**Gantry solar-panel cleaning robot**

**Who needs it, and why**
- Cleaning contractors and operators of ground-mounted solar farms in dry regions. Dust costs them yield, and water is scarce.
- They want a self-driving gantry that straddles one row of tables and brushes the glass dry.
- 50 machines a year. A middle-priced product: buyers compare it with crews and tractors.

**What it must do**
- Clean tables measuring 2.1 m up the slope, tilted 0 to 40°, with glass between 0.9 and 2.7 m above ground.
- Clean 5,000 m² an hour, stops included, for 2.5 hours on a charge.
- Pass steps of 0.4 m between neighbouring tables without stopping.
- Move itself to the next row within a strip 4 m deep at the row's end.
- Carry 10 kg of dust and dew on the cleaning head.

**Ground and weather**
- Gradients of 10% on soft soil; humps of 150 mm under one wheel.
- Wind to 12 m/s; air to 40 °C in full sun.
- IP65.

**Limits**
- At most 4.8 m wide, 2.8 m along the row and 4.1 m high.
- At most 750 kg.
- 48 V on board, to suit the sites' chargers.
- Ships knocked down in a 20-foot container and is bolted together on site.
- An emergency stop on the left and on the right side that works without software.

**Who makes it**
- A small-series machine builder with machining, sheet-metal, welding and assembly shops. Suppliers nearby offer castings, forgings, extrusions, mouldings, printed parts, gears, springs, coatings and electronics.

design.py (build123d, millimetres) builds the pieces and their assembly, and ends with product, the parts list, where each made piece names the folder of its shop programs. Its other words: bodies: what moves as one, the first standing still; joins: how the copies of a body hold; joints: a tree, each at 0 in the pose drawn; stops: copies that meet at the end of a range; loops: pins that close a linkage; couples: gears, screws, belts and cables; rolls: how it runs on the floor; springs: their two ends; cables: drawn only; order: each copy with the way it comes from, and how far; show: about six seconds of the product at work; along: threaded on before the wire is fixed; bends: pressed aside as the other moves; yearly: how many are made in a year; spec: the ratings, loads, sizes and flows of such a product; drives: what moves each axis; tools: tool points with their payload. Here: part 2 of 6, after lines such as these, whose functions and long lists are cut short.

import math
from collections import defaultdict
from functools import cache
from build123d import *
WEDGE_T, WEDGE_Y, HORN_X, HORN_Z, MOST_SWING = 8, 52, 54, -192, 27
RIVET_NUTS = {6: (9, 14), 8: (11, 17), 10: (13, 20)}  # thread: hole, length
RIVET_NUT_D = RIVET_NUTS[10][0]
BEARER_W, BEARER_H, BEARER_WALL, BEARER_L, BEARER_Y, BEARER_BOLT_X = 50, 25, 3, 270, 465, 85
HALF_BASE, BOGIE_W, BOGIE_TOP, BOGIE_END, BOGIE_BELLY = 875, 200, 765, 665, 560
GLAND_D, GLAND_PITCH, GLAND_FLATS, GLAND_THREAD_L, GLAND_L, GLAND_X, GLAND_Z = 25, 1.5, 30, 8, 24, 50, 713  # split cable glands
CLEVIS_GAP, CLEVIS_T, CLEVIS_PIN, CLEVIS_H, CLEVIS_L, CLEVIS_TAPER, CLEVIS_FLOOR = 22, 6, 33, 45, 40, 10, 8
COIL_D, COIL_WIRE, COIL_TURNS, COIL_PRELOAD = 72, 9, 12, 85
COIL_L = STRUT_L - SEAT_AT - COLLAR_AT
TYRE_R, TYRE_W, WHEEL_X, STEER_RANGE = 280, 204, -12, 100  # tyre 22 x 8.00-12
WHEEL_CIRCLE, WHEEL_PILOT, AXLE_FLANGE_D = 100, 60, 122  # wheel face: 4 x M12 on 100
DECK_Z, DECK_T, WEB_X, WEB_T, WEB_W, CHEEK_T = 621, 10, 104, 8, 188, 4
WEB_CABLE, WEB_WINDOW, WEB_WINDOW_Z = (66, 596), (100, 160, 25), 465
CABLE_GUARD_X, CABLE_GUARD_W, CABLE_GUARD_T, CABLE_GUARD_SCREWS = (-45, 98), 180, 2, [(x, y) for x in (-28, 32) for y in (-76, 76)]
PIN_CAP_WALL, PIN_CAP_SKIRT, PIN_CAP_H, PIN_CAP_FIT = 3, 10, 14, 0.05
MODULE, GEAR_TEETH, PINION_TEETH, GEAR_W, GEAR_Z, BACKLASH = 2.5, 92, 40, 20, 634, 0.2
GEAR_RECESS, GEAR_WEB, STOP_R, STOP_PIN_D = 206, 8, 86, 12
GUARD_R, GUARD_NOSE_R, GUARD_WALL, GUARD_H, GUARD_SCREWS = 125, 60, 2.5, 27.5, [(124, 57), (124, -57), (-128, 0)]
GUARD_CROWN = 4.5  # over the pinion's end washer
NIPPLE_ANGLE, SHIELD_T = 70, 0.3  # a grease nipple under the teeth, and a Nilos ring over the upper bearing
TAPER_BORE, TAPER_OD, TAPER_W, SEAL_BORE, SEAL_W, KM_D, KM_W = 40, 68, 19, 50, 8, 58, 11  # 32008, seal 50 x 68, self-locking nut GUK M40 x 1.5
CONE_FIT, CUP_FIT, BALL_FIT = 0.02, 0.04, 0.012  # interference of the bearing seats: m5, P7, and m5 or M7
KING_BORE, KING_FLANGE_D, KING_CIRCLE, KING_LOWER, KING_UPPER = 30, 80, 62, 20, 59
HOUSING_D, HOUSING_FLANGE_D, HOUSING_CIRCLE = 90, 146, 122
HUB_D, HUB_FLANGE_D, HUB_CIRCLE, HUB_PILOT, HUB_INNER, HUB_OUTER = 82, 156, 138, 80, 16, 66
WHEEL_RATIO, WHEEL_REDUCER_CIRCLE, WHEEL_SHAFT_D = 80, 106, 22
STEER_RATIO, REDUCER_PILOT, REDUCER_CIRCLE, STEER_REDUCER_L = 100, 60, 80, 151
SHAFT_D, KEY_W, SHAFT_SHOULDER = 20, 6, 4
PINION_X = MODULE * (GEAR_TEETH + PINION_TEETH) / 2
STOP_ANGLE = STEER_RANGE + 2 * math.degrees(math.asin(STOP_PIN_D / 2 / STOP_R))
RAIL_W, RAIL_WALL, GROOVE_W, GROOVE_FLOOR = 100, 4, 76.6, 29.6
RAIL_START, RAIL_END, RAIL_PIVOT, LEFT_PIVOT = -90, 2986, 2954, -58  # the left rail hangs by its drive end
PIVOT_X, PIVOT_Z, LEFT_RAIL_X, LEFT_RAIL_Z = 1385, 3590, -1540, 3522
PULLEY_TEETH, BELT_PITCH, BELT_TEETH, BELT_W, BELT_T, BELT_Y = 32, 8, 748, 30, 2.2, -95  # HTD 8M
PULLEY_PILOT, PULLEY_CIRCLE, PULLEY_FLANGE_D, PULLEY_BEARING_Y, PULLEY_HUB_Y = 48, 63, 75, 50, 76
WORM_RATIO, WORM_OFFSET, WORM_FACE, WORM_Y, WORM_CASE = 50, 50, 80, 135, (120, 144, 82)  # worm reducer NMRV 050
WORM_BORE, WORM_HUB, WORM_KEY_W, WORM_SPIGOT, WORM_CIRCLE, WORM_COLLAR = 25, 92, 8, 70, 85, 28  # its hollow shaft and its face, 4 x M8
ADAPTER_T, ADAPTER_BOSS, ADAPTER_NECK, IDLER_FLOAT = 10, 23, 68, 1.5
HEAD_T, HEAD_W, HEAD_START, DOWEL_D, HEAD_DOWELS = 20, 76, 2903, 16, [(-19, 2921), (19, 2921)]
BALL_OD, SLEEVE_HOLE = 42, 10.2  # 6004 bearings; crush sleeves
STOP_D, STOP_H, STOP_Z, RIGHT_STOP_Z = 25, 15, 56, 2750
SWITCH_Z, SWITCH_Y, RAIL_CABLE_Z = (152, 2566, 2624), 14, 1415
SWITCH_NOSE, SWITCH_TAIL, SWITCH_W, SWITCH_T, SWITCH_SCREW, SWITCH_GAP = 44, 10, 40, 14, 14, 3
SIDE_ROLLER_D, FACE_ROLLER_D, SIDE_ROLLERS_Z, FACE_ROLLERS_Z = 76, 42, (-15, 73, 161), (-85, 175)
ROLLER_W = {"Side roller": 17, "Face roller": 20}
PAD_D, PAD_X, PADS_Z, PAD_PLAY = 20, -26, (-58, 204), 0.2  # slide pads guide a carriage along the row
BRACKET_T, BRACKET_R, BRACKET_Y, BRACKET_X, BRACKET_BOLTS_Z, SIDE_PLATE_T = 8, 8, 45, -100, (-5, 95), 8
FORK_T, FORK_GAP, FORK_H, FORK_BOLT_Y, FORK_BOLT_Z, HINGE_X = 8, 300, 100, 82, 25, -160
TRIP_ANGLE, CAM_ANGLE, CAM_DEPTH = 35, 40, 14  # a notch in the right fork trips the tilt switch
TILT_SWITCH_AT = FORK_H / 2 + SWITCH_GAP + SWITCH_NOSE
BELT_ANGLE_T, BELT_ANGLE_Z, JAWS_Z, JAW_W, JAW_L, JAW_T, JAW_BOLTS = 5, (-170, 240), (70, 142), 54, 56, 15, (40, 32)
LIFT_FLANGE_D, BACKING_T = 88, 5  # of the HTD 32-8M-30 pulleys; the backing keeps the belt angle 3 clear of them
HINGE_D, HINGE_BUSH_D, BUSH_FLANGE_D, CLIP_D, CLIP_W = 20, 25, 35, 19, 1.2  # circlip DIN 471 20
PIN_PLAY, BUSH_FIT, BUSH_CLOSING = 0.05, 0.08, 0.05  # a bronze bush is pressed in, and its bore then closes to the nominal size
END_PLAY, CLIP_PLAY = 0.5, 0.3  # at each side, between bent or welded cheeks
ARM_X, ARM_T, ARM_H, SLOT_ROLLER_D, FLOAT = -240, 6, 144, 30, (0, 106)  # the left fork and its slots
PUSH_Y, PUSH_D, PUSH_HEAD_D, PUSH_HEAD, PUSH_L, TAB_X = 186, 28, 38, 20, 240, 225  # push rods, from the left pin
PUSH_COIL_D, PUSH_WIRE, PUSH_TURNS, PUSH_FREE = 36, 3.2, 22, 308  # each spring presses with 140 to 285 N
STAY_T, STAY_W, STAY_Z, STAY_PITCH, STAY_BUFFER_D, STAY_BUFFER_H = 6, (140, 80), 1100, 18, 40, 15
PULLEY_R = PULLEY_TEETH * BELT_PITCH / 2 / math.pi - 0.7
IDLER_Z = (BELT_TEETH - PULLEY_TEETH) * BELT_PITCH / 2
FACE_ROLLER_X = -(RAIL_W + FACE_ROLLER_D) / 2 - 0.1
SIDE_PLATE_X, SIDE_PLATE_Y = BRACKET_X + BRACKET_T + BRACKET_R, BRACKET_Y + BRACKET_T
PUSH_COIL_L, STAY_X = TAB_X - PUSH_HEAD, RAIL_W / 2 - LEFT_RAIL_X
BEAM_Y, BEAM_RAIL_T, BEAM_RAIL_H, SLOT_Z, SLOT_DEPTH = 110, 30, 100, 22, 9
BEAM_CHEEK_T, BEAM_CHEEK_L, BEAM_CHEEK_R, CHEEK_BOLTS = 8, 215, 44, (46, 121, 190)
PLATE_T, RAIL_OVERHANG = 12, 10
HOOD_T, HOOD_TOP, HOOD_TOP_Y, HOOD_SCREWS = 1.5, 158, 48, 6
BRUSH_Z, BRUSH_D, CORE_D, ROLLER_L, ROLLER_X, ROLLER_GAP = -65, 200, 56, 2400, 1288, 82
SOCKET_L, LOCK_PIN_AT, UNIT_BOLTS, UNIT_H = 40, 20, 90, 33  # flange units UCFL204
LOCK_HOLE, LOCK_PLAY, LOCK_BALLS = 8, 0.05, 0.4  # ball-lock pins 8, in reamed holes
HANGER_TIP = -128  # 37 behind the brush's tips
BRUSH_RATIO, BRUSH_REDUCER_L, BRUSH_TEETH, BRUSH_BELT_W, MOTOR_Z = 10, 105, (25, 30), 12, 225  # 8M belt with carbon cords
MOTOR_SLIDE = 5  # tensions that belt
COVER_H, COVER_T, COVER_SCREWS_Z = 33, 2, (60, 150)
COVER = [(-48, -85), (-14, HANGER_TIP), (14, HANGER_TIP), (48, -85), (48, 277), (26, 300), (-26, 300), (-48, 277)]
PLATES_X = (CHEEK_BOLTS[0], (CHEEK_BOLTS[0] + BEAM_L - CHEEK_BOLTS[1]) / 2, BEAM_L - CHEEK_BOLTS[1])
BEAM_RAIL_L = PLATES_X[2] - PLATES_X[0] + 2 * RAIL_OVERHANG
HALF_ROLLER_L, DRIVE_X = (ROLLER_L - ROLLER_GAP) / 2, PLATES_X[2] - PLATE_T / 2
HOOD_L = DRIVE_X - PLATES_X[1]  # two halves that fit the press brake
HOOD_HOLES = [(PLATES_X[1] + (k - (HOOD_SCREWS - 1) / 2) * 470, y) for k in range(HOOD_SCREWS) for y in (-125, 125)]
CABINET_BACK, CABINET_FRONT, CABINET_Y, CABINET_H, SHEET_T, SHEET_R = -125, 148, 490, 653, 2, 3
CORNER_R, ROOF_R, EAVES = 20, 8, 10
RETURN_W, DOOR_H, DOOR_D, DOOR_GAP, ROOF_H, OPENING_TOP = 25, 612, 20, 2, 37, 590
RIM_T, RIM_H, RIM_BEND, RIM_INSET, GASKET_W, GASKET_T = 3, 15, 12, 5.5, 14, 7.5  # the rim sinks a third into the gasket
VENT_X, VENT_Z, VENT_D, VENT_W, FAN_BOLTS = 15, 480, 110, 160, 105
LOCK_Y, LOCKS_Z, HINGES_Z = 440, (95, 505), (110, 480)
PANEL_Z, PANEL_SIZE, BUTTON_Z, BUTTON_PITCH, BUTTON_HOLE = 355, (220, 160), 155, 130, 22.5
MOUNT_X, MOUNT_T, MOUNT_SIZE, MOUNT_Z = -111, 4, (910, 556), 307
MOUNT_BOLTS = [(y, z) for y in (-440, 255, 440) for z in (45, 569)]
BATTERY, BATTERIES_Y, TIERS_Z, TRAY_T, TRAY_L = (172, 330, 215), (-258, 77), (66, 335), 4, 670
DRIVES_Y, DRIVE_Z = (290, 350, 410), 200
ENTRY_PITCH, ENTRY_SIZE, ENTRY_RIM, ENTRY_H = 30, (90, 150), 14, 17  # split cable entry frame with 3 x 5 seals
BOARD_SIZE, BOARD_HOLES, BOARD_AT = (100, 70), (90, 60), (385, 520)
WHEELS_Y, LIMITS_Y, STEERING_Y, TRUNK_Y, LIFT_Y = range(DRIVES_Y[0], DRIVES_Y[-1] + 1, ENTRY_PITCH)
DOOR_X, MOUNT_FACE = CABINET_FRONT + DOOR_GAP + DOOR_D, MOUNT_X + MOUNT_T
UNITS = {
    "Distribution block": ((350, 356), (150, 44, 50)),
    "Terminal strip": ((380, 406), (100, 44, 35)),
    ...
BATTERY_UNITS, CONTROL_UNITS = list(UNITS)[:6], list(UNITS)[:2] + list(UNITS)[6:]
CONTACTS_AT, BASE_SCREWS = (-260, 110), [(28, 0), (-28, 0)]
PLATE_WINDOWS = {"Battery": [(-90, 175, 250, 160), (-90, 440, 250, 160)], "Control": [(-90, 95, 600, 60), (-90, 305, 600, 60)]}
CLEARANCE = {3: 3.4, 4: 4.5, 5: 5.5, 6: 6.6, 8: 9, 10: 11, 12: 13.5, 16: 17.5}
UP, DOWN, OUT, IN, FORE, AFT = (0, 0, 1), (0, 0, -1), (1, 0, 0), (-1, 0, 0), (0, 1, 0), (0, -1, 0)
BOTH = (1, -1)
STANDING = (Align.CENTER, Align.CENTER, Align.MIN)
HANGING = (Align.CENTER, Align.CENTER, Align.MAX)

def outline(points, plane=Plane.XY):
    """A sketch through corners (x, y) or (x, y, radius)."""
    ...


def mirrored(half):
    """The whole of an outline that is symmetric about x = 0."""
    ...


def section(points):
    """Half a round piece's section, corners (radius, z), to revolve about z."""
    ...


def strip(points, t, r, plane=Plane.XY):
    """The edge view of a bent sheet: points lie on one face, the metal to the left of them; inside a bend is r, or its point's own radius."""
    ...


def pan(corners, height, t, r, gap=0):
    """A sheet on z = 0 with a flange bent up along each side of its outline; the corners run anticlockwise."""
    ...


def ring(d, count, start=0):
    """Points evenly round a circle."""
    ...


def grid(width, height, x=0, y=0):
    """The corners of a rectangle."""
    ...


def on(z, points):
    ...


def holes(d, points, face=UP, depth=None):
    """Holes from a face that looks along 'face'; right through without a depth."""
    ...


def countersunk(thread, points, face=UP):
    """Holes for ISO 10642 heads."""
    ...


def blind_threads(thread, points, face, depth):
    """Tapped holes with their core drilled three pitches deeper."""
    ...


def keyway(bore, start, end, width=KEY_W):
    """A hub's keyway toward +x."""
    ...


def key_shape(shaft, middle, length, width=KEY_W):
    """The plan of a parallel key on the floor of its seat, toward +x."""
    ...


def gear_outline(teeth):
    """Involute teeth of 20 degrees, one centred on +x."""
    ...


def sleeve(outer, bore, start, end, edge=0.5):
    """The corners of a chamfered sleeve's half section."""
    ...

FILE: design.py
def make_clevis():
    lean = CLEVIS_H * math.tan(math.radians(CLEVIS_TAPER))
    with BuildPart() as clevis:
        extrude(outline(mirrored([(CLEVIS_L / 2, 0), (CLEVIS_L / 2 - lean, CLEVIS_H)]), Plane.XZ), CLEVIS_GAP / 2 + CLEVIS_T, both=True)
        with Locations((0, 0, CLEVIS_FLOOR)):
            Box(CLEVIS_L, CLEVIS_GAP, CLEVIS_H, align=STANDING, mode=Mode.SUBTRACT)
        holes(CLEARANCE[10], [(0, 0, 0)])
        holes(8.2, [(0, 0, CLEVIS_PIN)], FORE)
    return clevis.part


def make_coil_spring(d, wire, length):
    with BuildPart() as spring:
        Cylinder(d / 2, length, align=STANDING)
        Cylinder(d / 2 - wire, length, align=STANDING, mode=Mode.SUBTRACT)
    return spring.part


def make_strut_spring():
    return make_coil_spring(COIL_D, COIL_WIRE, COIL_L)


# ---------------------------------------------------------------- Wheel module


def guard_plan(inset=0):
    with BuildSketch() as plan:
        Circle(GUARD_R - inset)
        with Locations((PINION_X, 0)):
            Circle(GUARD_NOSE_R - inset)
        fillet(plan.vertices().filter_by(lambda v: abs(v.Y) > 1), 30 + inset)
    return plan.sketch


STOP_PINS = [ring(2 * STOP_R, 1, 180 + side * STOP_ANGLE)[0] for side in BOTH]
REDUCER_BOLTS = ring(REDUCER_CIRCLE, 4, 45)
NIPPLE_AT = ring(MODULE * GEAR_TEETH, 1, NIPPLE_ANGLE)


def make_carrier_deck():
    with BuildPart() as deck:
        with BuildSketch():
            add(guard_plan())
            RectangleRounded(WEB_X + 26, WEB_W + 2 * CHEEK_T + 12, 8, align=(Align.MIN, Align.CENTER))
            with Locations(GUARD_SCREWS[2]):
                Circle(13)
        extrude(amount=DECK_T)
        holes(TAPER_BORE + 0.3, [(0, 0, 0)])
        holes(REDUCER_PILOT + 0.3, [(PINION_X, 0, 0)])
        holes(CLEARANCE[8], on(0, ring(KING_CIRCLE, 6, 30)))
        countersunk(6, [(PINION_X + x, y, DECK_T) for x, y in REDUCER_BOLTS])
        holes(CLEARANCE[4], on(0, GUARD_SCREWS))
        holes(STOP_PIN_D, [(-STOP_R, 0, 0)])
        holes(6, on(0, NIPPLE_AT))
        holes(5, on(0, CABLE_GUARD_SCREWS))
    return deck.part


def make_carrier_web():
    """Origin on the axle; z = 0 is the reducer's face."""
    with BuildPart() as web:
        extrude(outline(mirrored([(WEB_W / 2, -84, 84), (WEB_W / 2, DECK_Z - TYRE_R)])), WEB_T)
        holes(HUB_PILOT + 0.3, [(0, 0, 0)])
        holes(8, on(0, ring(HUB_CIRCLE, 4)))
        countersunk(8, on(WEB_T, ring(WHEEL_REDUCER_CIRCLE, 4, 45)))
        holes(GLAND_D, [(side * WEB_CABLE[0], WEB_CABLE[1] - TYRE_R, 0) for side in BOTH])
        with BuildSketch():
            with Locations((0, WEB_WINDOW_Z - TYRE_R)):
                RectangleRounded(*WEB_WINDOW)
        extrude(amount=WEB_T, mode=Mode.SUBTRACT)
    return web.part


def make_carrier_cheek():
    """Origin where the king pin's axis meets the deck's underside."""
    with BuildPart() as cheek:
        extrude(outline([(-66, 0), (-36, -48, 20), (WEB_X - 6, -48, 45), (WEB_X - 6, -305, 4), (WEB_X + 16, -305, 4), (178, -260, 30), (178, 0, 60)]), CHEEK_T)
    return cheek.part


def make_cable_guard():
    """Hangs under the deck, between the cables and the tyre."""
    start, end = CABLE_GUARD_X
    with BuildPart() as guard:
        with BuildSketch():
            with Locations(((start + end) / 2, 0)):
                RectangleRounded(end - start, CABLE_GUARD_W, 10)
        extrude(amount=CABLE_GUARD_T)
        holes(CLEARANCE[5], on(0, CABLE_GUARD_SCREWS))
    return guard.part


CONE_SEAT, CUP_SEAT = TAPER_BORE + CONE_FIT, TAPER_OD - CUP_FIT


def taper_seats(start, first, second, end):
    """The outside of a shaft in two taper bearings, from its flange: seal land, seat, relief, M40 x 1.5 for the lock nut."""
    r, seat, land, relief = TAPER_BORE / 2, CONE_SEAT / 2, SEAL_BORE / 2, second + TAPER_W - 4
    return [(land, start), (land, first - 1.5), (land - 0.5, first), (seat, first), (seat, relief), (r - 1.2, relief), (r - 1.2, relief + 3), (r, relief + 3), (r, end - 1.2), (r - 1.2, end)]


KING_END, AXLE_END = KING_UPPER + TAPER_W + KM_W + 3, HUB_OUTER + TAPER_W + KM_W + 3
HOUSING_R, HOUSING_TOP = HOUSING_D / 2 - 0.02, KING_UPPER + TAPER_W + 4


def make_king_pin():
    """Hollow for the cables. z = 0 lies on the carrier's deck."""
    b, r, flange = KING_BORE / 2, TAPER_BORE / 2, KING_FLANGE_D / 2
    with BuildPart() as pin:
        revolve(section([(b + 2, -8), (r - 1, -8), (r, -7), (r, 0), (flange, 0), (flange, 9.5), (flange - 0.5, 10),
                         *taper_seats(10, KING_LOWER, KING_UPPER, KING_END), (b + 2, KING_END), (b, KING_END - 2), (b, -6)]))
        holes(8, on(0, ring(KING_CIRCLE, 6, 30)))
    return pin.part


def make_king_housing():
    """z = 0 lies on the carrier's deck, as for the king pin."""
    r, seat, flange = HOUSING_R, CUP_SEAT / 2, HOUSING_FLANGE_D / 2
    low, high = KING_LOWER - SEAL_W, HOUSING_TOP
    under, over = (z - DECK_Z - DECK_T for z in (GEAR_Z + GEAR_W, BOGIE_END))
    with BuildPart() as housing:
        revolve(section([(seat + 0.6, low), (r - 1, low), (r, low + 1), (r, under), (flange, under), (flange, over), (r, over), (r, high - 1), (r - 1, high),
                         (seat + 1, high), (seat, high - 1), (seat, KING_UPPER), (seat - 4, KING_UPPER), (seat - 4, KING_LOWER + TAPER_W), (seat, KING_LOWER + TAPER_W), (seat, low + 1)]))
        holes(CLEARANCE[8], on(0, ring(HOUSING_CIRCLE, 6)))
    return housing.part


def make_pin_cap():
    """Keeps the cables off the turning pin and its nut, and leads them into its bore. z = 0 lies on the king housing."""
    r, seat, mouth, roof = HOUSING_D / 2 + PIN_CAP_WALL, HOUSING_R - PIN_CAP_FIT / 2, KING_BORE / 2, PIN_CAP_H - PIN_CAP_WALL
    with BuildPart() as cap:
        revolve(section([(seat + 0.5, -PIN_CAP_SKIRT), (r, -PIN_CAP_SKIRT), (r, PIN_CAP_H - 2), (r - 2, PIN_CAP_H), (mouth + 3, PIN_CAP_H), (mouth + 1, PIN_CAP_H - 0.7),
                         (mouth, PIN_CAP_H - 2.5), (mouth, roof), (seat - 3, roof), (seat - 3, 0), (seat, 0), (seat, 1 - PIN_CAP_SKIRT)]))
    return cap.part


def make_steering_gear():
    with BuildPart() as gear:
        extrude(gear_outline(GEAR_TEETH), GEAR_W)
        Cylinder(GEAR_RECESS / 2, GEAR_W - GEAR_WEB, align=STANDING, mode=Mode.SUBTRACT)
        holes(HOUSING_D, [(0, 0, 0)])
        holes(CLEARANCE[8], on(0, ring(HOUSING_CIRCLE, 6)))
        holes(STOP_PIN_D, on(0, STOP_PINS))
    return gear.part


PINION_HUB = GEAR_Z - DECK_Z - SHAFT_SHOULDER


def make_steering_pinion():
    with BuildPart() as pinion:
        extrude(gear_outline(PINION_TEETH), GEAR_W)
        Cylinder(20, PINION_HUB, align=HANGING)
        holes(SHAFT_D, [(0, 0, 0)])
        keyway(SHAFT_D, -PINION_HUB, GEAR_W)
    return pinion.part


def make_gear_guard():
    """Moulded, with one degree of draft."""
    with BuildPart() as guard:
        extrude(guard_plan(), GUARD_H, taper=1)
        with Locations((PINION_X, 0, GUARD_H)):
            Cone(24, 20, GUARD_CROWN, align=STANDING)
        extrude(guard_plan(GUARD_WALL), GUARD_H - GUARD_WALL, taper=1, mode=Mode.SUBTRACT)
        fillet(guard.edges().filter_by_position(Axis.Z, GUARD_H - GUARD_WALL - 0.1, GUARD_H - GUARD_WALL + 0.1), 1)
        with Locations((PINION_X, 0, GUARD_H - GUARD_WALL)):
            Cone(23, 19, GUARD_CROWN, align=STANDING, mode=Mode.SUBTRACT)
        with Locations(GUARD_SCREWS):
            Cone(4.6, 4.1, GUARD_H, align=STANDING)
            Cone(1.8, 1.55, GUARD_H - GUARD_WALL, align=STANDING, mode=Mode.SUBTRACT)
        holes(HOUSING_FLANGE_D + 2, [(0, 0, 0)])
    return guard.part


def make_end_washer():
    """Draws a pinion or pulley against its shoulder."""
    with BuildPart() as washer:
        revolve(section([(3.3, 0), (15, 0), (15, 4), (14, 5), (6.72, 5), (3.3, 1.58)]))
    return washer.part


def make_axle():
    """z as the wheel module's x."""
    face, pilot, flange, b = WHEEL_X + 2, WHEEL_PILOT / 2, AXLE_FLANGE_D / 2, WHEEL_SHAFT_D / 2
    with BuildPart() as axle:
        revolve(section([(15.5, face - 8), (pilot - 1, face - 8), (pilot, face - 7), (pilot, face), (flange, face), (flange, face + 11), (flange - 1, face + 12),
                         *taper_seats(face + 12, HUB_INNER, HUB_OUTER, AXLE_END), (b + 0.5, AXLE_END), (b, AXLE_END - 0.5), (b, 58), (15, 58), (15, face - 7.5)]))
        keyway(WHEEL_SHAFT_D, 58, AXLE_END)
        holes(12, on(0, ring(WHEEL_CIRCLE, 4, 45)))
    return axle.part


def make_hub_housing():
    """z as the wheel module's x."""
    r, seat, flange, pilot, low = HUB_D / 2, CUP_SEAT / 2, HUB_FLANGE_D / 2, HUB_PILOT / 2, HUB_INNER - SEAL_W
    with BuildPart() as housing:
        revolve(section([(seat + 0.6, low), (r - 1, low), (r, low + 1), (r, WEB_X - 45), (58, WEB_X - 12), (flange - 1, WEB_X - 12), (flange, WEB_X - 11), (flange, WEB_X),
                         (pilot, WEB_X), (pilot, WEB_X + 3), (pilot - 1, WEB_X + 4), (seat + 1, WEB_X + 4), (seat, WEB_X + 3), (seat, HUB_OUTER), (seat - 4, HUB_OUTER),
                         (seat - 4, HUB_INNER + TAPER_W), (seat, HUB_INNER + TAPER_W), (seat, low + 1)]))
        holes(CLEARANCE[8], on(0, ring(HUB_CIRCLE, 4)))
    return housing.part


# ---------------------------------------------------------------- Lifts


def rail_section(inset=0):
    """The rail's outline, or with an inset its hollow."""
    a, g, f = RAIL_W / 2 - inset, GROOVE_W / 2 + inset, GROOVE_FLOOR - inset
    return mirrored([(g, -f), (g, -a), (a, -a), (a, a), (g, a), (g, f)])


PULLEY_BOLTS = ring(PULLEY_CIRCLE, 4, 45)
RAIL_STOPS_Z = (STOP_Z, RIGHT_STOP_Z, IDLER_Z - STOP_Z)


def make_lift_rail():
    with BuildPart() as rail:
        extrude(outline(rail_section(), Plane.XY.offset(RAIL_START)), RAIL_END - RAIL_START)
        extrude(outline(rail_section(RAIL_WALL), Plane.XY.offset(RAIL_START)), RAIL_END - RAIL_START, mode=Mode.SUBTRACT)
        holes(PULLEY_PILOT + 0.2, [(0, 0, z) for z in (0, IDLER_Z)], FORE)
        for d, side in ((CLEARANCE[6], 1), (SLEEVE_HOLE, -1)):  # the crush sleeves go in through the near floor
            holes(d, [(x, side * GROOVE_FLOOR, z + middle) for middle in (0, IDLER_Z) for x, z in PULLEY_BOLTS], (0, side, 0), 8)
        holes(DOWEL_D, [(x, 0, z) for x, z in HEAD_DOWELS], FORE)
        holes(RIVET_NUTS[8][0], [(RAIL_W / 2, side * STAY_PITCH, LEFT_RAIL_Z - STAY_Z) for side in BOTH], OUT, 8)
        holes(HINGE_BUSH_D, [(0, 0, z) for z in (LEFT_PIVOT, RAIL_PIVOT)], FORE)
        holes(RIVET_NUT_D, [(0, GROOVE_FLOOR, z) for z in RAIL_STOPS_Z], FORE, 8)
        holes(4, [(RAIL_W / 2, SWITCH_Y, z + side * SWITCH_SCREW) for z in SWITCH_Z for side in BOTH], OUT, 8)
        holes(10, [(RAIL_W / 2, SWITCH_Y, z) for z in SWITCH_Z], OUT, 8)
        holes(30, [(RAIL_W / 2, 0, RAIL_CABLE_Z)], OUT, 8)
    return rail.part


def make_rail_bush():
    """Its long flange fills the groove and runs against a wedge plate or a lug. z = 0 lies on the groove's floor."""
    r, b, top = (HINGE_BUSH_D + BUSH_FIT) / 2, (HINGE_D + BUSH_CLOSING) / 2, WEDGE_Y - GROOVE_FLOOR - END_PLAY
    flange = BUSH_FLANGE_D / 2 - 0.02
    with BuildPart() as bush:
        revolve(section([(b + 0.3, -10), (r - 0.4, -10), (r, -9), (r, 0), (flange, 0), (flange, top - 0.5), (flange - 0.5, top), (b + 0.5, top), (b, top - 0.5), (b, -9.7)]))
    return bush.part


def make_rail_head():
    """Fills a groove round the right rail's bush, and shares the pivot's load out over two dowels. Origin at the pivot."""
    with BuildPart() as head:
        extrude(outline(mirrored([(HEAD_W / 2, HEAD_START - RAIL_PIVOT, 4), (HEAD_W / 2, RAIL_END - RAIL_PIVOT, 4)])), HEAD_T)
        holes(BUSH_FLANGE_D, [(0, 0, 0)])
        holes(DOWEL_D, [(x, z - RAIL_PIVOT, 0) for x, z in HEAD_DOWELS])
    return head.part


def hinge_pin(grip):
    """A pin's half section, with a circlip groove each side of its grip."""
    r, g, a = (HINGE_D - PIN_PLAY) / 2, CLIP_D / 2, grip / 2 + CLIP_PLAY - 0.05
    half = [(r, a), (g, a), (g, a + 1.3), (r, a + 1.3), (r, a + 4), (r - 1, a + 5), (0, a + 5)]
    return section([(x, -z) for x, z in half[::-1]] + half)


RAIL_GRIP, BEAM_GRIP, SLIDE_GRIP = 2 * (WEDGE_Y + WEDGE_T), FORK_GAP + 2 * FORK_T, 2 * PUSH_Y + PUSH_HEAD_D


def make_rail_pin():
    with BuildPart() as pin:
        revolve(hinge_pin(RAIL_GRIP))
    return pin.part


def make_beam_pin():
    with BuildPart() as pin:
        revolve(hinge_pin(BEAM_GRIP))
    return pin.part


def make_slide_pin():
    """The beam's left pin, which also carries the slot rollers and the push rods."""
    with BuildPart() as pin:
        revolve(hinge_pin(SLIDE_GRIP))
    return pin.part


def bearing_housing(hole, fit, end_float=0):
    """Seat of a 6004 bearing. z = 0 lies on the groove's floor."""
    flange, pilot, seat, lip = PULLEY_FLANGE_D / 2, PULLEY_PILOT / 2, (BALL_OD + fit) / 2, PULLEY_BEARING_Y - GROOVE_FLOOR + 12 + end_float
    revolve(section([(21.5, -3.5), (pilot - 0.5, -3.5), (pilot, -3), (pilot, 0), (flange, 0), (flange, 7.5), (flange - 0.5, 8), (25.5, 8),
                     (25.5, lip + 3), (24.5, lip + 4), (18, lip + 4), (18, lip), (seat, lip), (seat, -3)]))
    holes(hole, on(0, PULLEY_BOLTS))


def make_pulley_housing():
    with BuildPart() as housing:
        bearing_housing(CLEARANCE[6], -BALL_FIT)
    return housing.part


def make_tapped_housing():
    """Behind the idler."""
    with BuildPart() as housing:
        bearing_housing(6, 0.02, IDLER_FLOAT)
    return housing.part


WORM_BOLTS, ADAPTER_L = ring(WORM_CIRCLE, 4, 45), WORM_Y - WORM_CASE[2] / 2 - GROOVE_FLOOR


def make_worm_adapter():
    """Between the rail and the face of an NMRV 050. z = 0 lies on the groove's floor."""
    bore, pilot, boss, neck, recess, flange = 21, PULLEY_PILOT / 2, PULLEY_FLANGE_D / 2, ADAPTER_NECK / 2, WORM_SPIGOT / 2, WORM_CIRCLE / 2 + 9.5
    top, under = ADAPTER_L, ADAPTER_L - ADAPTER_T
    with BuildPart() as adapter:
        revolve(section([(bore, -3.5), (pilot - 0.5, -3.5), (pilot, -3), (pilot, 0), (boss, 0), (boss, ADAPTER_BOSS), (neck, ADAPTER_BOSS), (neck, under),
                         (flange, under), (flange, top - 0.5), (flange - 0.5, top), (recess + 0.5, top), (recess, top - 0.5), (recess, top - 3), (bore, top - 3)]))
        blind_threads(6, on(0, PULLEY_BOLTS), DOWN, 16)
        holes(CLEARANCE[8], on(top, WORM_BOLTS), UP, ADAPTER_T)
    return adapter.part


PULLEY_W = BELT_W + 8
PULLEY_END, PULLEY_KEY, WORM_KEY = PULLEY_HUB_Y + PULLEY_W - 0.5, (-BELT_Y, 28), (-WORM_Y, 50)
BALL_SEAT = SHAFT_D + BALL_FIT


def pulley_end():
    """A shaft's corners from its collar outward: the bearing's seat, then the pulley's."""
    r, seat, z = SHAFT_D / 2, BALL_SEAT / 2, PULLEY_BEARING_Y
    return [(12.5, z), (seat, z), (seat, z + 12), (r, z + 13), (r, PULLEY_END - 0.8), (r - 0.8, PULLEY_END), (0, PULLEY_END)]


def make_drive_shaft():
    """The pulley sits toward +z, the worm wheel toward -z."""
    r, collar, shoulder, end = WORM_BORE / 2 - 0.01, WORM_COLLAR / 2, WORM_HUB / 2 - WORM_Y, 0.5 - WORM_Y - WORM_HUB / 2
    with BuildPart() as shaft:
        revolve(section([(0, end), (r - 0.8, end), (r, end + 0.8), (r, shoulder), (collar, shoulder), (collar, PULLEY_BEARING_Y - 5), (12.5, PULLEY_BEARING_Y - 2), *pulley_end()]))
        extrude(key_shape(SHAFT_D, *PULLEY_KEY), 5, mode=Mode.SUBTRACT)
        extrude(key_shape(WORM_BORE, *WORM_KEY, WORM_KEY_W), 5, mode=Mode.SUBTRACT)
        blind_threads(6, [(0, 0, PULLEY_END)], UP, 14)
        blind_threads(6, [(0, 0, end)], DOWN, 14)
    return shaft.part


def make_idler_shaft():
    r, end = BALL_SEAT / 2, -PULLEY_BEARING_Y - 14
    with BuildPart() as shaft:
        revolve(section([(0, end), (r - 0.8, end), (r, end + 0.8), (r, -PULLEY_BEARING_Y), (12.5, -PULLEY_BEARING_Y), *pulley_end()]))
        extrude(key_shape(SHAFT_D, *PULLEY_KEY), 5, mode=Mode.SUBTRACT)
        blind_threads(6, [(0, 0, PULLEY_END)], UP, 14)
    return shaft.part


def make_pulley_spacer():
    with BuildPart() as spacer:
        revolve(section(sleeve(26, SHAFT_D + 0.2, 0, PULLEY_HUB_Y - PULLEY_BEARING_Y - 12, 0.3)))
    return spacer.part


BRACKET_MIDDLE = sum(FACE_ROLLERS_Z) / 2


def make_main_bracket():
    """Symmetric about its middle height, so that it serves both sides of the carriage."""
    half = (FACE_ROLLERS_Z[1] - FACE_ROLLERS_Z[0]) / 2 + 25
    with BuildPart() as bracket:
        extrude(strip([(BRACKET_X, 100), (BRACKET_X, BRACKET_Y), (-53, BRACKET_Y)], BRACKET_T, BRACKET_R), half, both=True)
        with Locations([(BRACKET_X, BRACKET_Y, side * half) for side in BOTH]):
            Box(2 * (BRACKET_T + BRACKET_R), 120, 2 * (half - 85), mode=Mode.SUBTRACT)
        holes(8, [(FACE_ROLLER_X, BRACKET_Y, z - BRACKET_MIDDLE) for z in FACE_ROLLERS_Z + BRACKET_BOLTS_Z], AFT, 10)
        holes(8, [(BRACKET_X, FORK_BOLT_Y, flip * (BRACKET_MIDDLE + side * FORK_BOLT_Z)) for flip in BOTH for side in BOTH], IN, 10)
    return bracket.part


def make_side_plate():
    """Its clearance holes set the rollers' play on the rail."""
    low, high, foot, head = SIDE_ROLLERS_Z[0] - 20, SIDE_ROLLERS_Z[-1] + 20, PADS_Z[0] - 13, PADS_Z[1] + 13
    left, right = PAD_X - 13, PAD_X + 13
    with BuildPart() as plate:
        extrude(outline([(SIDE_PLATE_X, low + 10, 5), (left - 6, low, 10), (left, foot, 8), (right, foot, 8), (16, low, 15),
                         (16, high, 15), (right, head, 8), (left, head, 8), (left - 6, high, 10), (SIDE_PLATE_X, 120, 5)]), SIDE_PLATE_T)
        holes(8, [(0, z, 0) for z in SIDE_ROLLERS_Z])
        holes(CLEARANCE[8], [(FACE_ROLLER_X, z, 0) for z in BRACKET_BOLTS_Z])
        holes(CLEARANCE[6], [(PAD_X, z, 0) for z in PADS_Z])
    return plate.part


def make_slide_pad():
    """Stands on a side plate, z = 0, and runs on the groove's floor; its chamfer wipes the dust aside. A wear part."""
    r, top = PAD_D / 2, SIDE_PLATE_Y - GROOVE_FLOOR - PAD_PLAY
    with BuildPart() as pad:
        revolve(section([(0, 0), (r, 0), (r, top - 1), (r - 1, top), (0, top)]))
        blind_threads(6, [(0, 0, 0)], DOWN, 14)
    return pad.part


FLAG_T, CLIP_AT = 3, (15, 29)


def make_switch_flag():
    """Trips the limit switches, and carries the beam's cable. Lies on the far side plate."""
    with BuildPart() as flag:
        extrude(outline([(SIDE_PLATE_X, -20, 4), (-40, -20, 4), (-25, 8, 4), (76, 8, 4), (76, 50, 4), (-25, 50, 4), (-40, 110, 4), (SIDE_PLATE_X, 110, 4)]), FLAG_T)
        holes(CLEARANCE[8], [(FACE_ROLLER_X, z, 0) for z in BRACKET_BOLTS_Z])
        holes(3, [(CLIP_AT[0] + 16, CLIP_AT[1], 0)])
    return flag.part


BELT_BACK = -PULLEY_R - BELT_T
ANGLE_FACE = BELT_BACK - BACKING_T
JAW_HOLES = [p for z in JAWS_Z for p in grid(*JAW_BOLTS, BELT_Y, z)]


def make_belt_angle():
    y = -SIDE_PLATE_Y - SIDE_PLATE_T
    with BuildPart() as angle:
        extrude(strip([(ANGLE_FACE, BELT_Y - 29), (ANGLE_FACE, y), (SIDE_PLATE_X, y)], BELT_ANGLE_T, 5, Plane.XY.offset(BELT_ANGLE_Z[0])), BELT_ANGLE_Z[1] - BELT_ANGLE_Z[0])
        holes(CLEARANCE[8], [(FACE_ROLLER_X, y, z) for z in BRACKET_BOLTS_Z], FORE, 8)
        holes(5, [(ANGLE_FACE, y, z) for y, z in JAW_HOLES], OUT, 8)
    return angle.part


def make_belt_backing():
    """Between the belt angle and both jaws."""
    with BuildPart() as backing:
        with BuildSketch():
            with Locations((BELT_Y, sum(JAWS_Z) / 2)):
                RectangleRounded(JAW_W, JAWS_Z[1] - JAWS_Z[0] + JAW_L, 3)
        extrude(amount=BACKING_T)
        holes(CLEARANCE[5], on(0, JAW_HOLES))
    return backing.part


def make_fork():
    """Origin on the beam's pin; its back lies toward +x."""
    back, y, r = BRACKET_X - HINGE_X, FORK_GAP / 2 + FORK_T, FORK_H / 2
    with BuildPart() as fork:
        extrude(strip([(-r, -y), (back, -y), (back, y), (-r, y)], FORK_T, 12), r, both=True)
        with BuildSketch(Plane.XZ):
            Circle(r)
            Rectangle(back, FORK_H, align=(Align.MIN, Align.CENTER))
        extrude(amount=y, both=True, mode=Mode.INTERSECT)
        notch = [(r - CAM_DEPTH, 0), (2 * r, 0), (2 * r, CAM_ANGLE), (r - CAM_DEPTH, CAM_ANGLE)]  # in the far leg, for the tilt switch
        extrude(outline([(*ring(2 * radius, 1, 180 + TRIP_ANGLE + turn)[0], 3) for radius, turn in notch], Plane.XZ), -y, mode=Mode.SUBTRACT)
        holes(HINGE_D, [(0, 0, 0)], FORE)
        holes(CLEARANCE[8], [(back, y, z) for y, z in grid(2 * FORK_BOLT_Y, 2 * FORK_BOLT_Z)], OUT, 12)
    return fork.part


def make_arm_plate():
    """The back of the left fork, notched for the noses of the beam's cheeks."""
    y, h, notch = FORK_GAP / 2, ARM_H / 2, BEAM_CHEEK_R + 8
    quarter = [(y - 16, notch, 3), (y, notch), (y, h), (105, h, 10), (65, 40, 10)]
    with BuildPart() as plate:
        extrude(outline(mirrored([(a, -b, *r) for a, b, *r in quarter[::-1]] + quarter)), FORK_T)
        holes(CLEARANCE[8], on(0, grid(2 * FORK_BOLT_Y, 2 * FORK_BOLT_Z)))
    return plate.part


def make_slot_arm():
    """The beam's pin, at the origin, can roll along +x against a spring that stands on the bent tab."""
    back, h, tail, rod, start = BRACKET_X - ARM_X + 12, ARM_H / 2, 26, PUSH_Y - FORK_GAP / 2, TAB_X - 25
    half = [(-36, 22, 25), (back - 32, h, 20), (back, h, 4), (back + 20, tail, 20), (start, tail)]
    with BuildPart() as arm:
        extrude(outline(half + [(x, -y, *r) for x, y, *r in half[::-1]]), ARM_T)
        extrude(strip([(start, 0), (TAB_X + ARM_T, 0), (TAB_X + ARM_T, rod + tail)], ARM_T, 2 * ARM_T, Plane.XZ), tail, both=True)
        with BuildSketch():
            with Locations((sum(FLOAT) / 2, 0)):
                SlotCenterToCenter(FLOAT[1] - FLOAT[0] - 0.4, SLOT_ROLLER_D + 0.4)
        extrude(amount=ARM_T, mode=Mode.SUBTRACT)
        holes(PUSH_D + 1, [(TAB_X + ARM_T, 0, rod)], OUT, 10)
    return arm.part


def make_push_rod():
    """Guides a spring, and passes its force to the slide pin, at the origin."""
    head, r = PUSH_HEAD_D / 2, PUSH_D / 2
    with BuildPart() as rod:
        revolve(section([(0, -PUSH_HEAD), (head - 2, -PUSH_HEAD), (head, 2 - PUSH_HEAD), (head, PUSH_HEAD), (r, PUSH_HEAD), (r, PUSH_L - 2), (r - 2, PUSH_L), (0, PUSH_L)]))
        holes(HINGE_D, [(0, 0, 0)], OUT)
        holes(6, [(0, 0, -PUSH_HEAD)], DOWN, PUSH_HEAD)
    return rod.part


def make_push_spring():
    return make_coil_spring(PUSH_COIL_D, PUSH_WIRE, PUSH_COIL_L)


def make_slot_roller():
    """Its flange lies outside the arm."""
    r, b, neck, end = SLOT_ROLLER_D / 2, HINGE_D / 2, ARM_T + CLIP_PLAY, PUSH_Y - (PUSH_HEAD_D + FORK_GAP) / 2
    with BuildPart() as wheel:
        revolve(section([(b + 0.3, 0), (r - 0.3, 0), (r, 0.3), (r, neck), (r + 4, neck), (r + 4, end), (b + 0.3, end), (b, end - 0.3), (b, 0.3)]))
    return wheel.part


SEAT_DEPTH = {"Side roller": 9, "Face roller": ROLLER_W["Face roller"] - 2.5}


def roller(d, name):
    """Half section of a tyre for a 6200 bearing, which is pressed in from z = 0. Should it loosen in the heat, it stays captive."""
    r, w, seat = d / 2, ROLLER_W[name], SEAT_DEPTH[name]
    return section([(15.4, 0), (r - 1, 0), (r, 1), (r, w - 1.5), (r - 1.5, w), (12.5, w), (12.5, seat), (14.95, seat), (14.95, 0.6)])


def make_side_roller():
    with BuildPart() as tyre:
        revolve(roller(SIDE_ROLLER_D, "Side roller"))
    return tyre.part


def make_face_roller():
    with BuildPart() as tyre:
        revolve(roller(FACE_ROLLER_D, "Face roller"))
    return tyre.part

# ---------------------------------------------------------------- Brush beam


def beam_rail_section():
    """Outline and hollows; x from the inner face outward. The T-slots take M6 slot nuts of the 8 mm series."""
    t, h, floor = BEAM_RAIL_T, BEAM_RAIL_H / 2, BEAM_RAIL_T - SLOT_DEPTH
    slots = [(x, middle + z) for middle in (-SLOT_Z, SLOT_Z) for x, z in
             [(t, -4.1), (t - 2.5, -4.1), (t - 2.5, -8), (floor, -8), (floor, 8), (t - 2.5, 8), (t - 2.5, 4.1), (t, 4.1)]]
    rooms = [(t - 2.5, -h + 2.5, -SLOT_Z - 10.5), (t - 2.5, 10.5 - SLOT_Z, SLOT_Z - 10.5), (t - 2.5, SLOT_Z + 10.5, h - 2.5)]
    rooms += [(floor - 3, middle - 8, middle + 8) for middle in (-SLOT_Z, SLOT_Z)]
    return [(0, -h), (t, -h), *slots, (t, h), (0, h)], [[(2.5, a), (x, a), (x, b), (2.5, b)] for x, a, b in rooms]


def make_beam_rail():
    """Origin at its middle, on its inner face."""
    rim, rooms = beam_rail_section()
    with BuildPart() as rail:
        extrude(outline(rim, Plane.YZ), BEAM_RAIL_L / 2, both=True)
        for room in rooms:
            extrude(outline(room, Plane.YZ), BEAM_RAIL_L / 2, both=True, mode=Mode.SUBTRACT)
        holes(CLEARANCE[6], [(x - PLATES_X[1], 0, side * SLOT_Z) for x in PLATES_X for side in BOTH], FORE)
        holes(11, [(0, BEAM_RAIL_T, side * SLOT_Z) for side in BOTH], FORE, 4)
        holes(3.4, [(x - PLATES_X[1], y - BEAM_Y, BEAM_RAIL_H / 2) for x, y in HOOD_HOLES if y > 0], UP, 6)
    return rail.part


def make_beam_cheek():
    """Origin on the beam's pin; countersunk from z = its thickness."""
    r, h = BEAM_CHEEK_R, BEAM_RAIL_H / 2
    with BuildPart() as cheek:
        with BuildSketch():
            add(outline([(0, -r), (40, -h), (BEAM_CHEEK_L, -h, 3), (BEAM_CHEEK_L, h, 3), (40, h), (0, r)]))
            Circle(r)
        extrude(amount=BEAM_CHEEK_T)
        holes(HINGE_BUSH_D, [(0, 0, 0)])
        countersunk(6, [(x, side * SLOT_Z, BEAM_CHEEK_T) for x in CHEEK_BOLTS for side in BOTH])
        holes(4, [(TILT_SWITCH_AT, side * SWITCH_SCREW, 0) for side in BOTH])  # one cheek carries the tilt switch
    return cheek.part


def make_beam_bush():
    """z = 0 lies on the cheek's outer face."""
    r, b, top = (HINGE_BUSH_D + BUSH_FIT) / 2, (HINGE_D + BUSH_CLOSING) / 2, FORK_GAP / 2 - BEAM_Y - BEAM_RAIL_T - BEAM_CHEEK_T - END_PLAY
    with BuildPart() as bush:
        revolve(section([(b + 0.3, -12), (r - 0.4, -12), (r, -11), (r, 0), (BUSH_FLANGE_D / 2, 0), (BUSH_FLANGE_D / 2, top), (b + 0.5, top), (b, top - 0.5), (b, -11.7)]))
    return bush.part


def bearing_plate(crown, bore):
    """A plate across the beam, with a pointed hanger for a flange unit; crown is the right half of its top."""
    h = BEAM_RAIL_H / 2
    extrude(outline(mirrored([(14, HANGER_TIP, 8), (48, -85), (58, -h, 10), (BEAM_Y, -h), (BEAM_Y, h), *crown])), PLATE_T)
    holes(bore, [(0, BRUSH_Z, 0)])
    holes(10, [(0, BRUSH_Z + side * UNIT_BOLTS / 2, 0) for side in BOTH])
    for side in BOTH:
        blind_threads(6, [(side * BEAM_Y, z, PLATE_T / 2) for z in (-SLOT_Z, SLOT_Z)], (side, 0, 0), 22)


def make_bearing_plate():
    with BuildPart() as plate:
        bearing_plate([(HOOD_TOP_Y - 1, HOOD_TOP - 0.5, 6)], 40)
    return plate.part


def make_drive_plate():
    """The reducer lies on z = 0, the belt cover on the other face. A 6004 bearing in its bore takes the belt's pull."""
    with BuildPart() as plate:
        bearing_plate([(HOOD_TOP_Y, HOOD_TOP + 4), *COVER[4:6]], BALL_OD)
        with BuildSketch(Plane((0, MOTOR_Z, 0))):
            SlotCenterToCenter(MOTOR_SLIDE, REDUCER_PILOT + 0.4, rotation=90)
            with Locations(REDUCER_BOLTS):
                SlotCenterToCenter(MOTOR_SLIDE, CLEARANCE[6], rotation=90)
        extrude(amount=PLATE_T, mode=Mode.SUBTRACT)
        holes(5, [(0, z, 0) for z in COVER_SCREWS_Z])
    return plate.part


def make_cross_bar():
    """Joins the cheeks at the drive end."""
    half = BEAM_Y + BEAM_RAIL_T
    with BuildPart() as bar:
        Box(PLATE_T, 2 * half, 70)
        for side in BOTH:
            blind_threads(6, [(0, side * half, z) for z in (-SLOT_Z, SLOT_Z)], (0, side, 0), 14)
    return bar.part


def make_hood():
    """One half, from the middle bearing plate at x = 0; z as the beam's."""
    h, y = BEAM_RAIL_H / 2, BEAM_Y + BEAM_RAIL_T
    with BuildPart() as hood:
        extrude(strip([(-y, h), (-BEAM_Y - 1, h), (-HOOD_TOP_Y, HOOD_TOP), (HOOD_TOP_Y, HOOD_TOP), (BEAM_Y + 1, h), (y, h)], HOOD_T, 2, Plane.YZ), HOOD_L)
        holes(CLEARANCE[4], [(x - PLATES_X[1], y, h) for x, y in HOOD_HOLES if x > PLATES_X[1]], UP, 4)
    return hood.part


def make_belt_cover():
    """Its face lies on z = 0."""
    with BuildPart() as cover:
        pan(COVER, COVER_H, COVER_T, 2, 1)
        holes(CLEARANCE[5], [(0, z, 0) for z in COVER_SCREWS_Z])
    return cover.part


SPINDLE_D = SHAFT_D - 0.02


def spindle(start, end, pins):
    """A spindle along z, cross-drilled for the rollers' lock pins."""
    r = SPINDLE_D / 2
    revolve(section([(0, start), (r - 1, start), (r, start + 1.5), (r, end - 1.5), (r - 1, end), (0, end)]))
    holes(LOCK_HOLE, [(0, 0, z) for z in pins], OUT)


IDLE_L = ROLLER_X - ROLLER_L / 2 - PLATES_X[0]
DRIVE_END = DRIVE_X + 34 - ROLLER_X - ROLLER_L / 2
DRIVE_KEY = (DRIVE_END - 11.5, 20)


def make_idle_spindle():
    """z = 0 at the roller's end."""
    with BuildPart() as shaft:
        spindle(-IDLE_L, SOCKET_L - 2, [LOCK_PIN_AT])
    return shaft.part


def make_middle_spindle():
    with BuildPart() as shaft:
        spindle(2 - SOCKET_L - ROLLER_GAP / 2, SOCKET_L + ROLLER_GAP / 2 - 2, [side * (ROLLER_GAP / 2 + LOCK_PIN_AT) for side in BOTH])
    return shaft.part


def make_drive_spindle():
    """z = 0 at the roller's end."""
    with BuildPart() as shaft:
        spindle(2 - SOCKET_L, DRIVE_END, [-LOCK_PIN_AT])
        extrude(key_shape(SHAFT_D, *DRIVE_KEY), 5, mode=Mode.SUBTRACT)
        blind_threads(6, [(0, 0, DRIVE_END)], UP, 14)
    return shaft.part


# ---------------------------------------------------------------- Cabinets

VENT_HOLES = grid(FAN_BOLTS, FAN_BOLTS, VENT_X, VENT_Z)
ENTRY_SCREWS = grid(ENTRY_SIZE[0] + ENTRY_RIM, ENTRY_SIZE[1] - ENTRY_PITCH)
BUTTONS = [((k - 1.5) * BUTTON_PITCH, BUTTON_Z) for k in range(4)]
BATTERY_DOOR_HOLES = [(-195, 400), (195, 400)]
OPENING_Y = CABINET_Y - RETURN_W


def make_cabinet_shell():
    f, b, y = CABINET_FRONT, CABINET_BACK, CABINET_Y
    with BuildPart() as shell:
        extrude(strip([(f, OPENING_Y), (f, y), (b, y, CORNER_R), (b, -y, CORNER_R), (f, -y), (f, -OPENING_Y)], SHEET_T, SHEET_R), CABINET_H)
        holes(VENT_D, [(VENT_X, 0, VENT_Z)], FORE)
        holes(3.4, [(x, 0, z) for x, z in VENT_HOLES], FORE)
    return shell.part


def make_cabinet_floor():
    f, b, y, bend = CABINET_FRONT, CABINET_BACK + SHEET_T, CABINET_Y - SHEET_T, SHEET_R + SHEET_T
    with BuildPart() as floor:
        extrude(outline([(f - bend, -y), (f - bend, y), (b, y, CORNER_R), (b, -y, CORNER_R)]), SHEET_T)
        extrude(strip([(0, 0), (f, 0), (f, RETURN_W)], SHEET_T, SHEET_R, Plane.XZ), OPENING_Y, both=True)
        holes(CLEARANCE[8], on(0, grid(2 * BEARER_BOLT_X, 2 * BEARER_Y)))
        holes(CLEARANCE[6], [(x, STEERING_Y + y, 0) for x, y in ENTRY_SCREWS])
        with BuildSketch():  # leads pass here with their plugs on
            with Locations((0, STEERING_Y)):
                RectangleRounded(*ENTRY_SIZE, 3)
        extrude(amount=SHEET_T, mode=Mode.SUBTRACT)
    return floor.part


def make_lintel():
    with BuildPart() as lintel:
        Box(2 * OPENING_Y, CABINET_H - OPENING_TOP, SHEET_T, align=(Align.CENTER, Align.MIN, Align.MIN))
    return lintel.part


RIM_SIZE, RIM_Z = (2 * (OPENING_Y + RIM_INSET), OPENING_TOP - RETURN_W + 2 * RIM_INSET), (OPENING_TOP + RETURN_W) / 2


def rim_band(width):
    """A band of that width along the middle of the seal rim."""
    with BuildSketch() as band:
        for grow, mode in ((width, Mode.ADD), (-width, Mode.SUBTRACT)):
            RectangleRounded(RIM_SIZE[0] + grow, RIM_SIZE[1] + grow, RIM_BEND + grow / 2, mode=mode)
    return band.sketch


def make_seal_rim():
    """Stands round the opening and presses into the door's gasket; its butt, at the bottom, is welded shut."""
    with BuildPart() as rim:
        extrude(rim_band(RIM_T), RIM_H)
        with Locations((0, -RIM_SIZE[1] / 2, 0)):
            Box(0.5, 2 * RIM_T, 2 * RIM_H, mode=Mode.SUBTRACT)
    return rim.part


def make_roof():
    """Lies upside down, its top on z = 0."""
    b, f, y = CABINET_BACK - EAVES, DOOR_X + 18, CABINET_Y + EAVES
    with BuildPart() as roof:
        pan([(b, -y), (f, -y), (f, y), (b, y)], ROOF_H, SHEET_T, ROOF_R)
    return roof.part


VENT_SLOPE, VENT_L, VENT_LIP = 18, 150, 14


def make_vent_hood():
    """Its sloping face lies on z = 0, from its low edge at y = 0; the cabinet's wall cuts off its sides."""
    w, slope = VENT_W / 2, math.tan(math.radians(VENT_SLOPE))
    low = VENT_L - 40
    with BuildPart() as hood:
        extrude(strip([(-w, 70), (-w, 0), (w, 0), (w, 70)], SHEET_T, SHEET_R, Plane.XZ), -VENT_L)
        extrude(outline([(0, 0), (low, 0), (low, SHEET_T + 40 * slope), (0, SHEET_T + VENT_L * slope)], Plane.YZ), w, both=True, mode=Mode.INTERSECT)
        extrude(strip([(-6, -VENT_LIP), (-6, 0), (VENT_L, 0)], SHEET_T, SHEET_R, Plane.YZ), w - SHEET_R - SHEET_T, both=True)  # with its drip lip
    return hood.part


def door():
    """A door's pan: its face on z = 0, x along the cabinet's -y, y up from its lower edge."""
    y = CABINET_Y
    pan([(-y, 0), (y, 0), (y, DOOR_H), (-y, DOOR_H)], DOOR_D, SHEET_T, SHEET_R)
    holes(20.3, [(-LOCK_Y, z, 0) for z in LOCKS_Z])


def make_control_door():
    with BuildPart() as leaf:
        door()
        holes(BUTTON_HOLE, on(0, BUTTONS))
        with BuildSketch():
            with Locations((0, PANEL_Z)):
                RectangleRounded(PANEL_SIZE[0] - 19, PANEL_SIZE[1] - 19, 2)
        extrude(amount=SHEET_T, mode=Mode.SUBTRACT)
    return leaf.part


def make_battery_door():
    with BuildPart() as leaf:
        door()
        holes(BUTTON_HOLE, on(0, BATTERY_DOOR_HOLES))
        y, z = CONTACTS_AT
        holes(CLEARANCE[5], [(u - y, v + z, 0) for u, v in BASE_SCREWS])
        holes(24, [(-y, z, 0)])
    return leaf.part


def make_mount_boss():
    with BuildPart() as boss:
        Cylinder(10, MOUNT_X - CABINET_BACK - SHEET_T, align=STANDING)
        chamfer(boss.edges().filter_by(GeomType.CIRCLE), 0.5)
        Hole(4)
    return boss.part


def unit_screws(name):
    (y, z), (w, h, _) = UNITS[name]
    return [(y + side * (w / 2 + 7), z) for side in BOTH]


DRIVE_H = 200
DRIVE_SCREWS = [(y, DRIVE_Z + side * (DRIVE_H / 2 + 18)) for y in DRIVES_Y for side in BOTH]
BOARD_SCREWS = grid(*BOARD_HOLES, *BOARD_AT)
TRAY_Y = sum(BATTERIES_Y) / 2
TRAY_SCREWS = [(TRAY_Y + y, -22) for y in (-290, -100, 100, 290)]
STRAP_TAB, STRAP_FOOT, STRAP_T = 10, 18, 2


def mounting_plate(units, windows):
    """x along the cabinet's y, y up from its underside."""
    with BuildSketch() as plan:
        with Locations((0, MOUNT_Z)):
            RectangleRounded(*MOUNT_SIZE, 6)
        for y, z, w, h in windows:
            with Locations((y, z)):
                RectangleRounded(w, h, 20, mode=Mode.SUBTRACT)
    extrude(plan.sketch, MOUNT_T)
    holes(CLEARANCE[8], on(0, MOUNT_BOLTS))
    holes(4, on(0, DRIVE_SCREWS + [p for name in units for p in unit_screws(name)]))
    holes(4.2, on(0, BOARD_SCREWS))


def make_control_plate():
    with BuildPart() as plate:
        mounting_plate(CONTROL_UNITS, PLATE_WINDOWS["Control"])
    return plate.part


def make_battery_plate():
    with BuildPart() as plate:
        mounting_plate(BATTERY_UNITS, PLATE_WINDOWS["Battery"])
        holes(RIVET_NUTS[6][0], [(y, tier + z, 0) for tier in TIERS_Z for y, z in TRAY_SCREWS])
        holes(4, [(y, tier + BATTERY[2] + STRAP_TAB, 0) for tier in TIERS_Z for y in BATTERIES_Y])
    return plate.part


def make_battery_tray():
    """Its top on z = 0, its back on x = 0."""
    depth = BATTERY[0] + 42
    with BuildPart() as tray:
        extrude(strip([(depth, -24), (depth, 0), (0, 0), (0, -34)], TRAY_T, 4, Plane.XZ), TRAY_L / 2, both=True)
        holes(CLEARANCE[6], [(0, y - TRAY_Y, z) for y, z in TRAY_SCREWS], IN, 6)
        holes(4, [(BATTERY[0] + STRAP_FOOT, y - TRAY_Y, 0) for y in BATTERIES_Y])
    return tray.part


def make_battery_strap():
    d, h = BATTERY[0], BATTERY[2] - 2
    with BuildPart() as strap:
        extrude(strip([(0, h + STRAP_TAB + 10), (0, h), (d, h), (d, 0), (d + STRAP_FOOT + 9, 0)], STRAP_T, 2, Plane.XZ), 15, both=True)
        holes(CLEARANCE[4], [(0, 0, BATTERY[2] + STRAP_TAB)], IN, 4)
        holes(CLEARANCE[4], [(d + STRAP_FOOT, 0, 0)], DOWN, 4)
    return strap.part


BOARD_T = 1.6


def make_io_board():
    with BuildPart() as board:
        Box(*BOARD_SIZE, BOARD_T, align=STANDING)
        holes(3.2, on(0, grid(*BOARD_HOLES)))
    return board.part


# ---------------------------------------------------------------- Bought: fasteners

CAP_HEAD = {3: (5.5, 2.5), 4: (7, 3), 5: (8.5, 4), 6: (10, 5), 8: (13, 6), 10: (16, 8)}  # head across, key
HEXAGON = {6: (10, 4, 5.2, 7), 8: (13, 5.3, 6.8, 9.2), 10: (16, 6.4, 8.4, 11.4), 12: (18, 7.5, 10.8, 14.4), 16: (24, 10, 14.8, 19.6)}  # flats, head, nut, with insert


def hexagon(flats, start, end, mode=Mode.ADD):
    with BuildSketch(Plane.XY.offset(start)) as plan:
        RegularPolygon(flats / 2, 6, major_radius=False)
    extrude(plan.sketch, end - start, mode=mode)


def shank(d, length):
    return [(0, -length), (d / 2 - 0.4, -length), (d / 2, 0.4 - length)]


def make_screw(d, length):
    head, key = CAP_HEAD[d]
    with BuildPart() as screw:
        revolve(section([*shank(d, length), (d / 2, 0), (head / 2, 0), (head / 2, 0.9 * d), (0.45 * head, d), (0, d)]))
        hexagon(key, 0.45 * d, d, Mode.SUBTRACT)
    return screw.part


def make_button_screw(d, length):
    with BuildPart() as screw:
        revolve(section([*shank(d, length), (d / 2, 0), (0.875 * d, 0), (0.875 * d, 0.1 * d), (0.7 * d, 0.36 * d), (0.4 * d, 0.55 * d), (0, 0.55 * d)]))
        hexagon(0.6 * d, 0.2 * d, d, Mode.SUBTRACT)
    return screw.part


def make_countersunk_screw(d, length):
    with BuildPart() as screw:
        revolve(section([*shank(d, length), (d / 2, -0.62 * d), (1.12 * d, 0), (0, 0)]))
        hexagon(0.65 * d, -0.42 * d, 0, Mode.SUBTRACT)
    return screw.part


def make_bolt(d, length):
    with BuildPart() as bolt:
        revolve(section([*shank(d, length), (d / 2, 0), (0, 0)]))
        hexagon(HEXAGON[d][0], 0, HEXAGON[d][1])
    return bolt.part


def make_tapping_screw(d, length):
    with BuildPart() as screw:
        revolve(section([(0, -length), (0.4, -length), (d / 2, 3.4 - length), (d / 2, 0), (4, 0), (4, 2), (2.6, 3.4), (0, 3.4)]))
    return screw.part


def make_nut(d):
    flats, _, body, top = HEXAGON[d]
    with BuildPart() as nut:
        hexagon(flats, 0, body)
        with Locations((0, 0, body)):
            Cone(0.47 * flats, 0.4 * flats, top - body, align=STANDING)
        Hole(d / 2)
    return nut.part
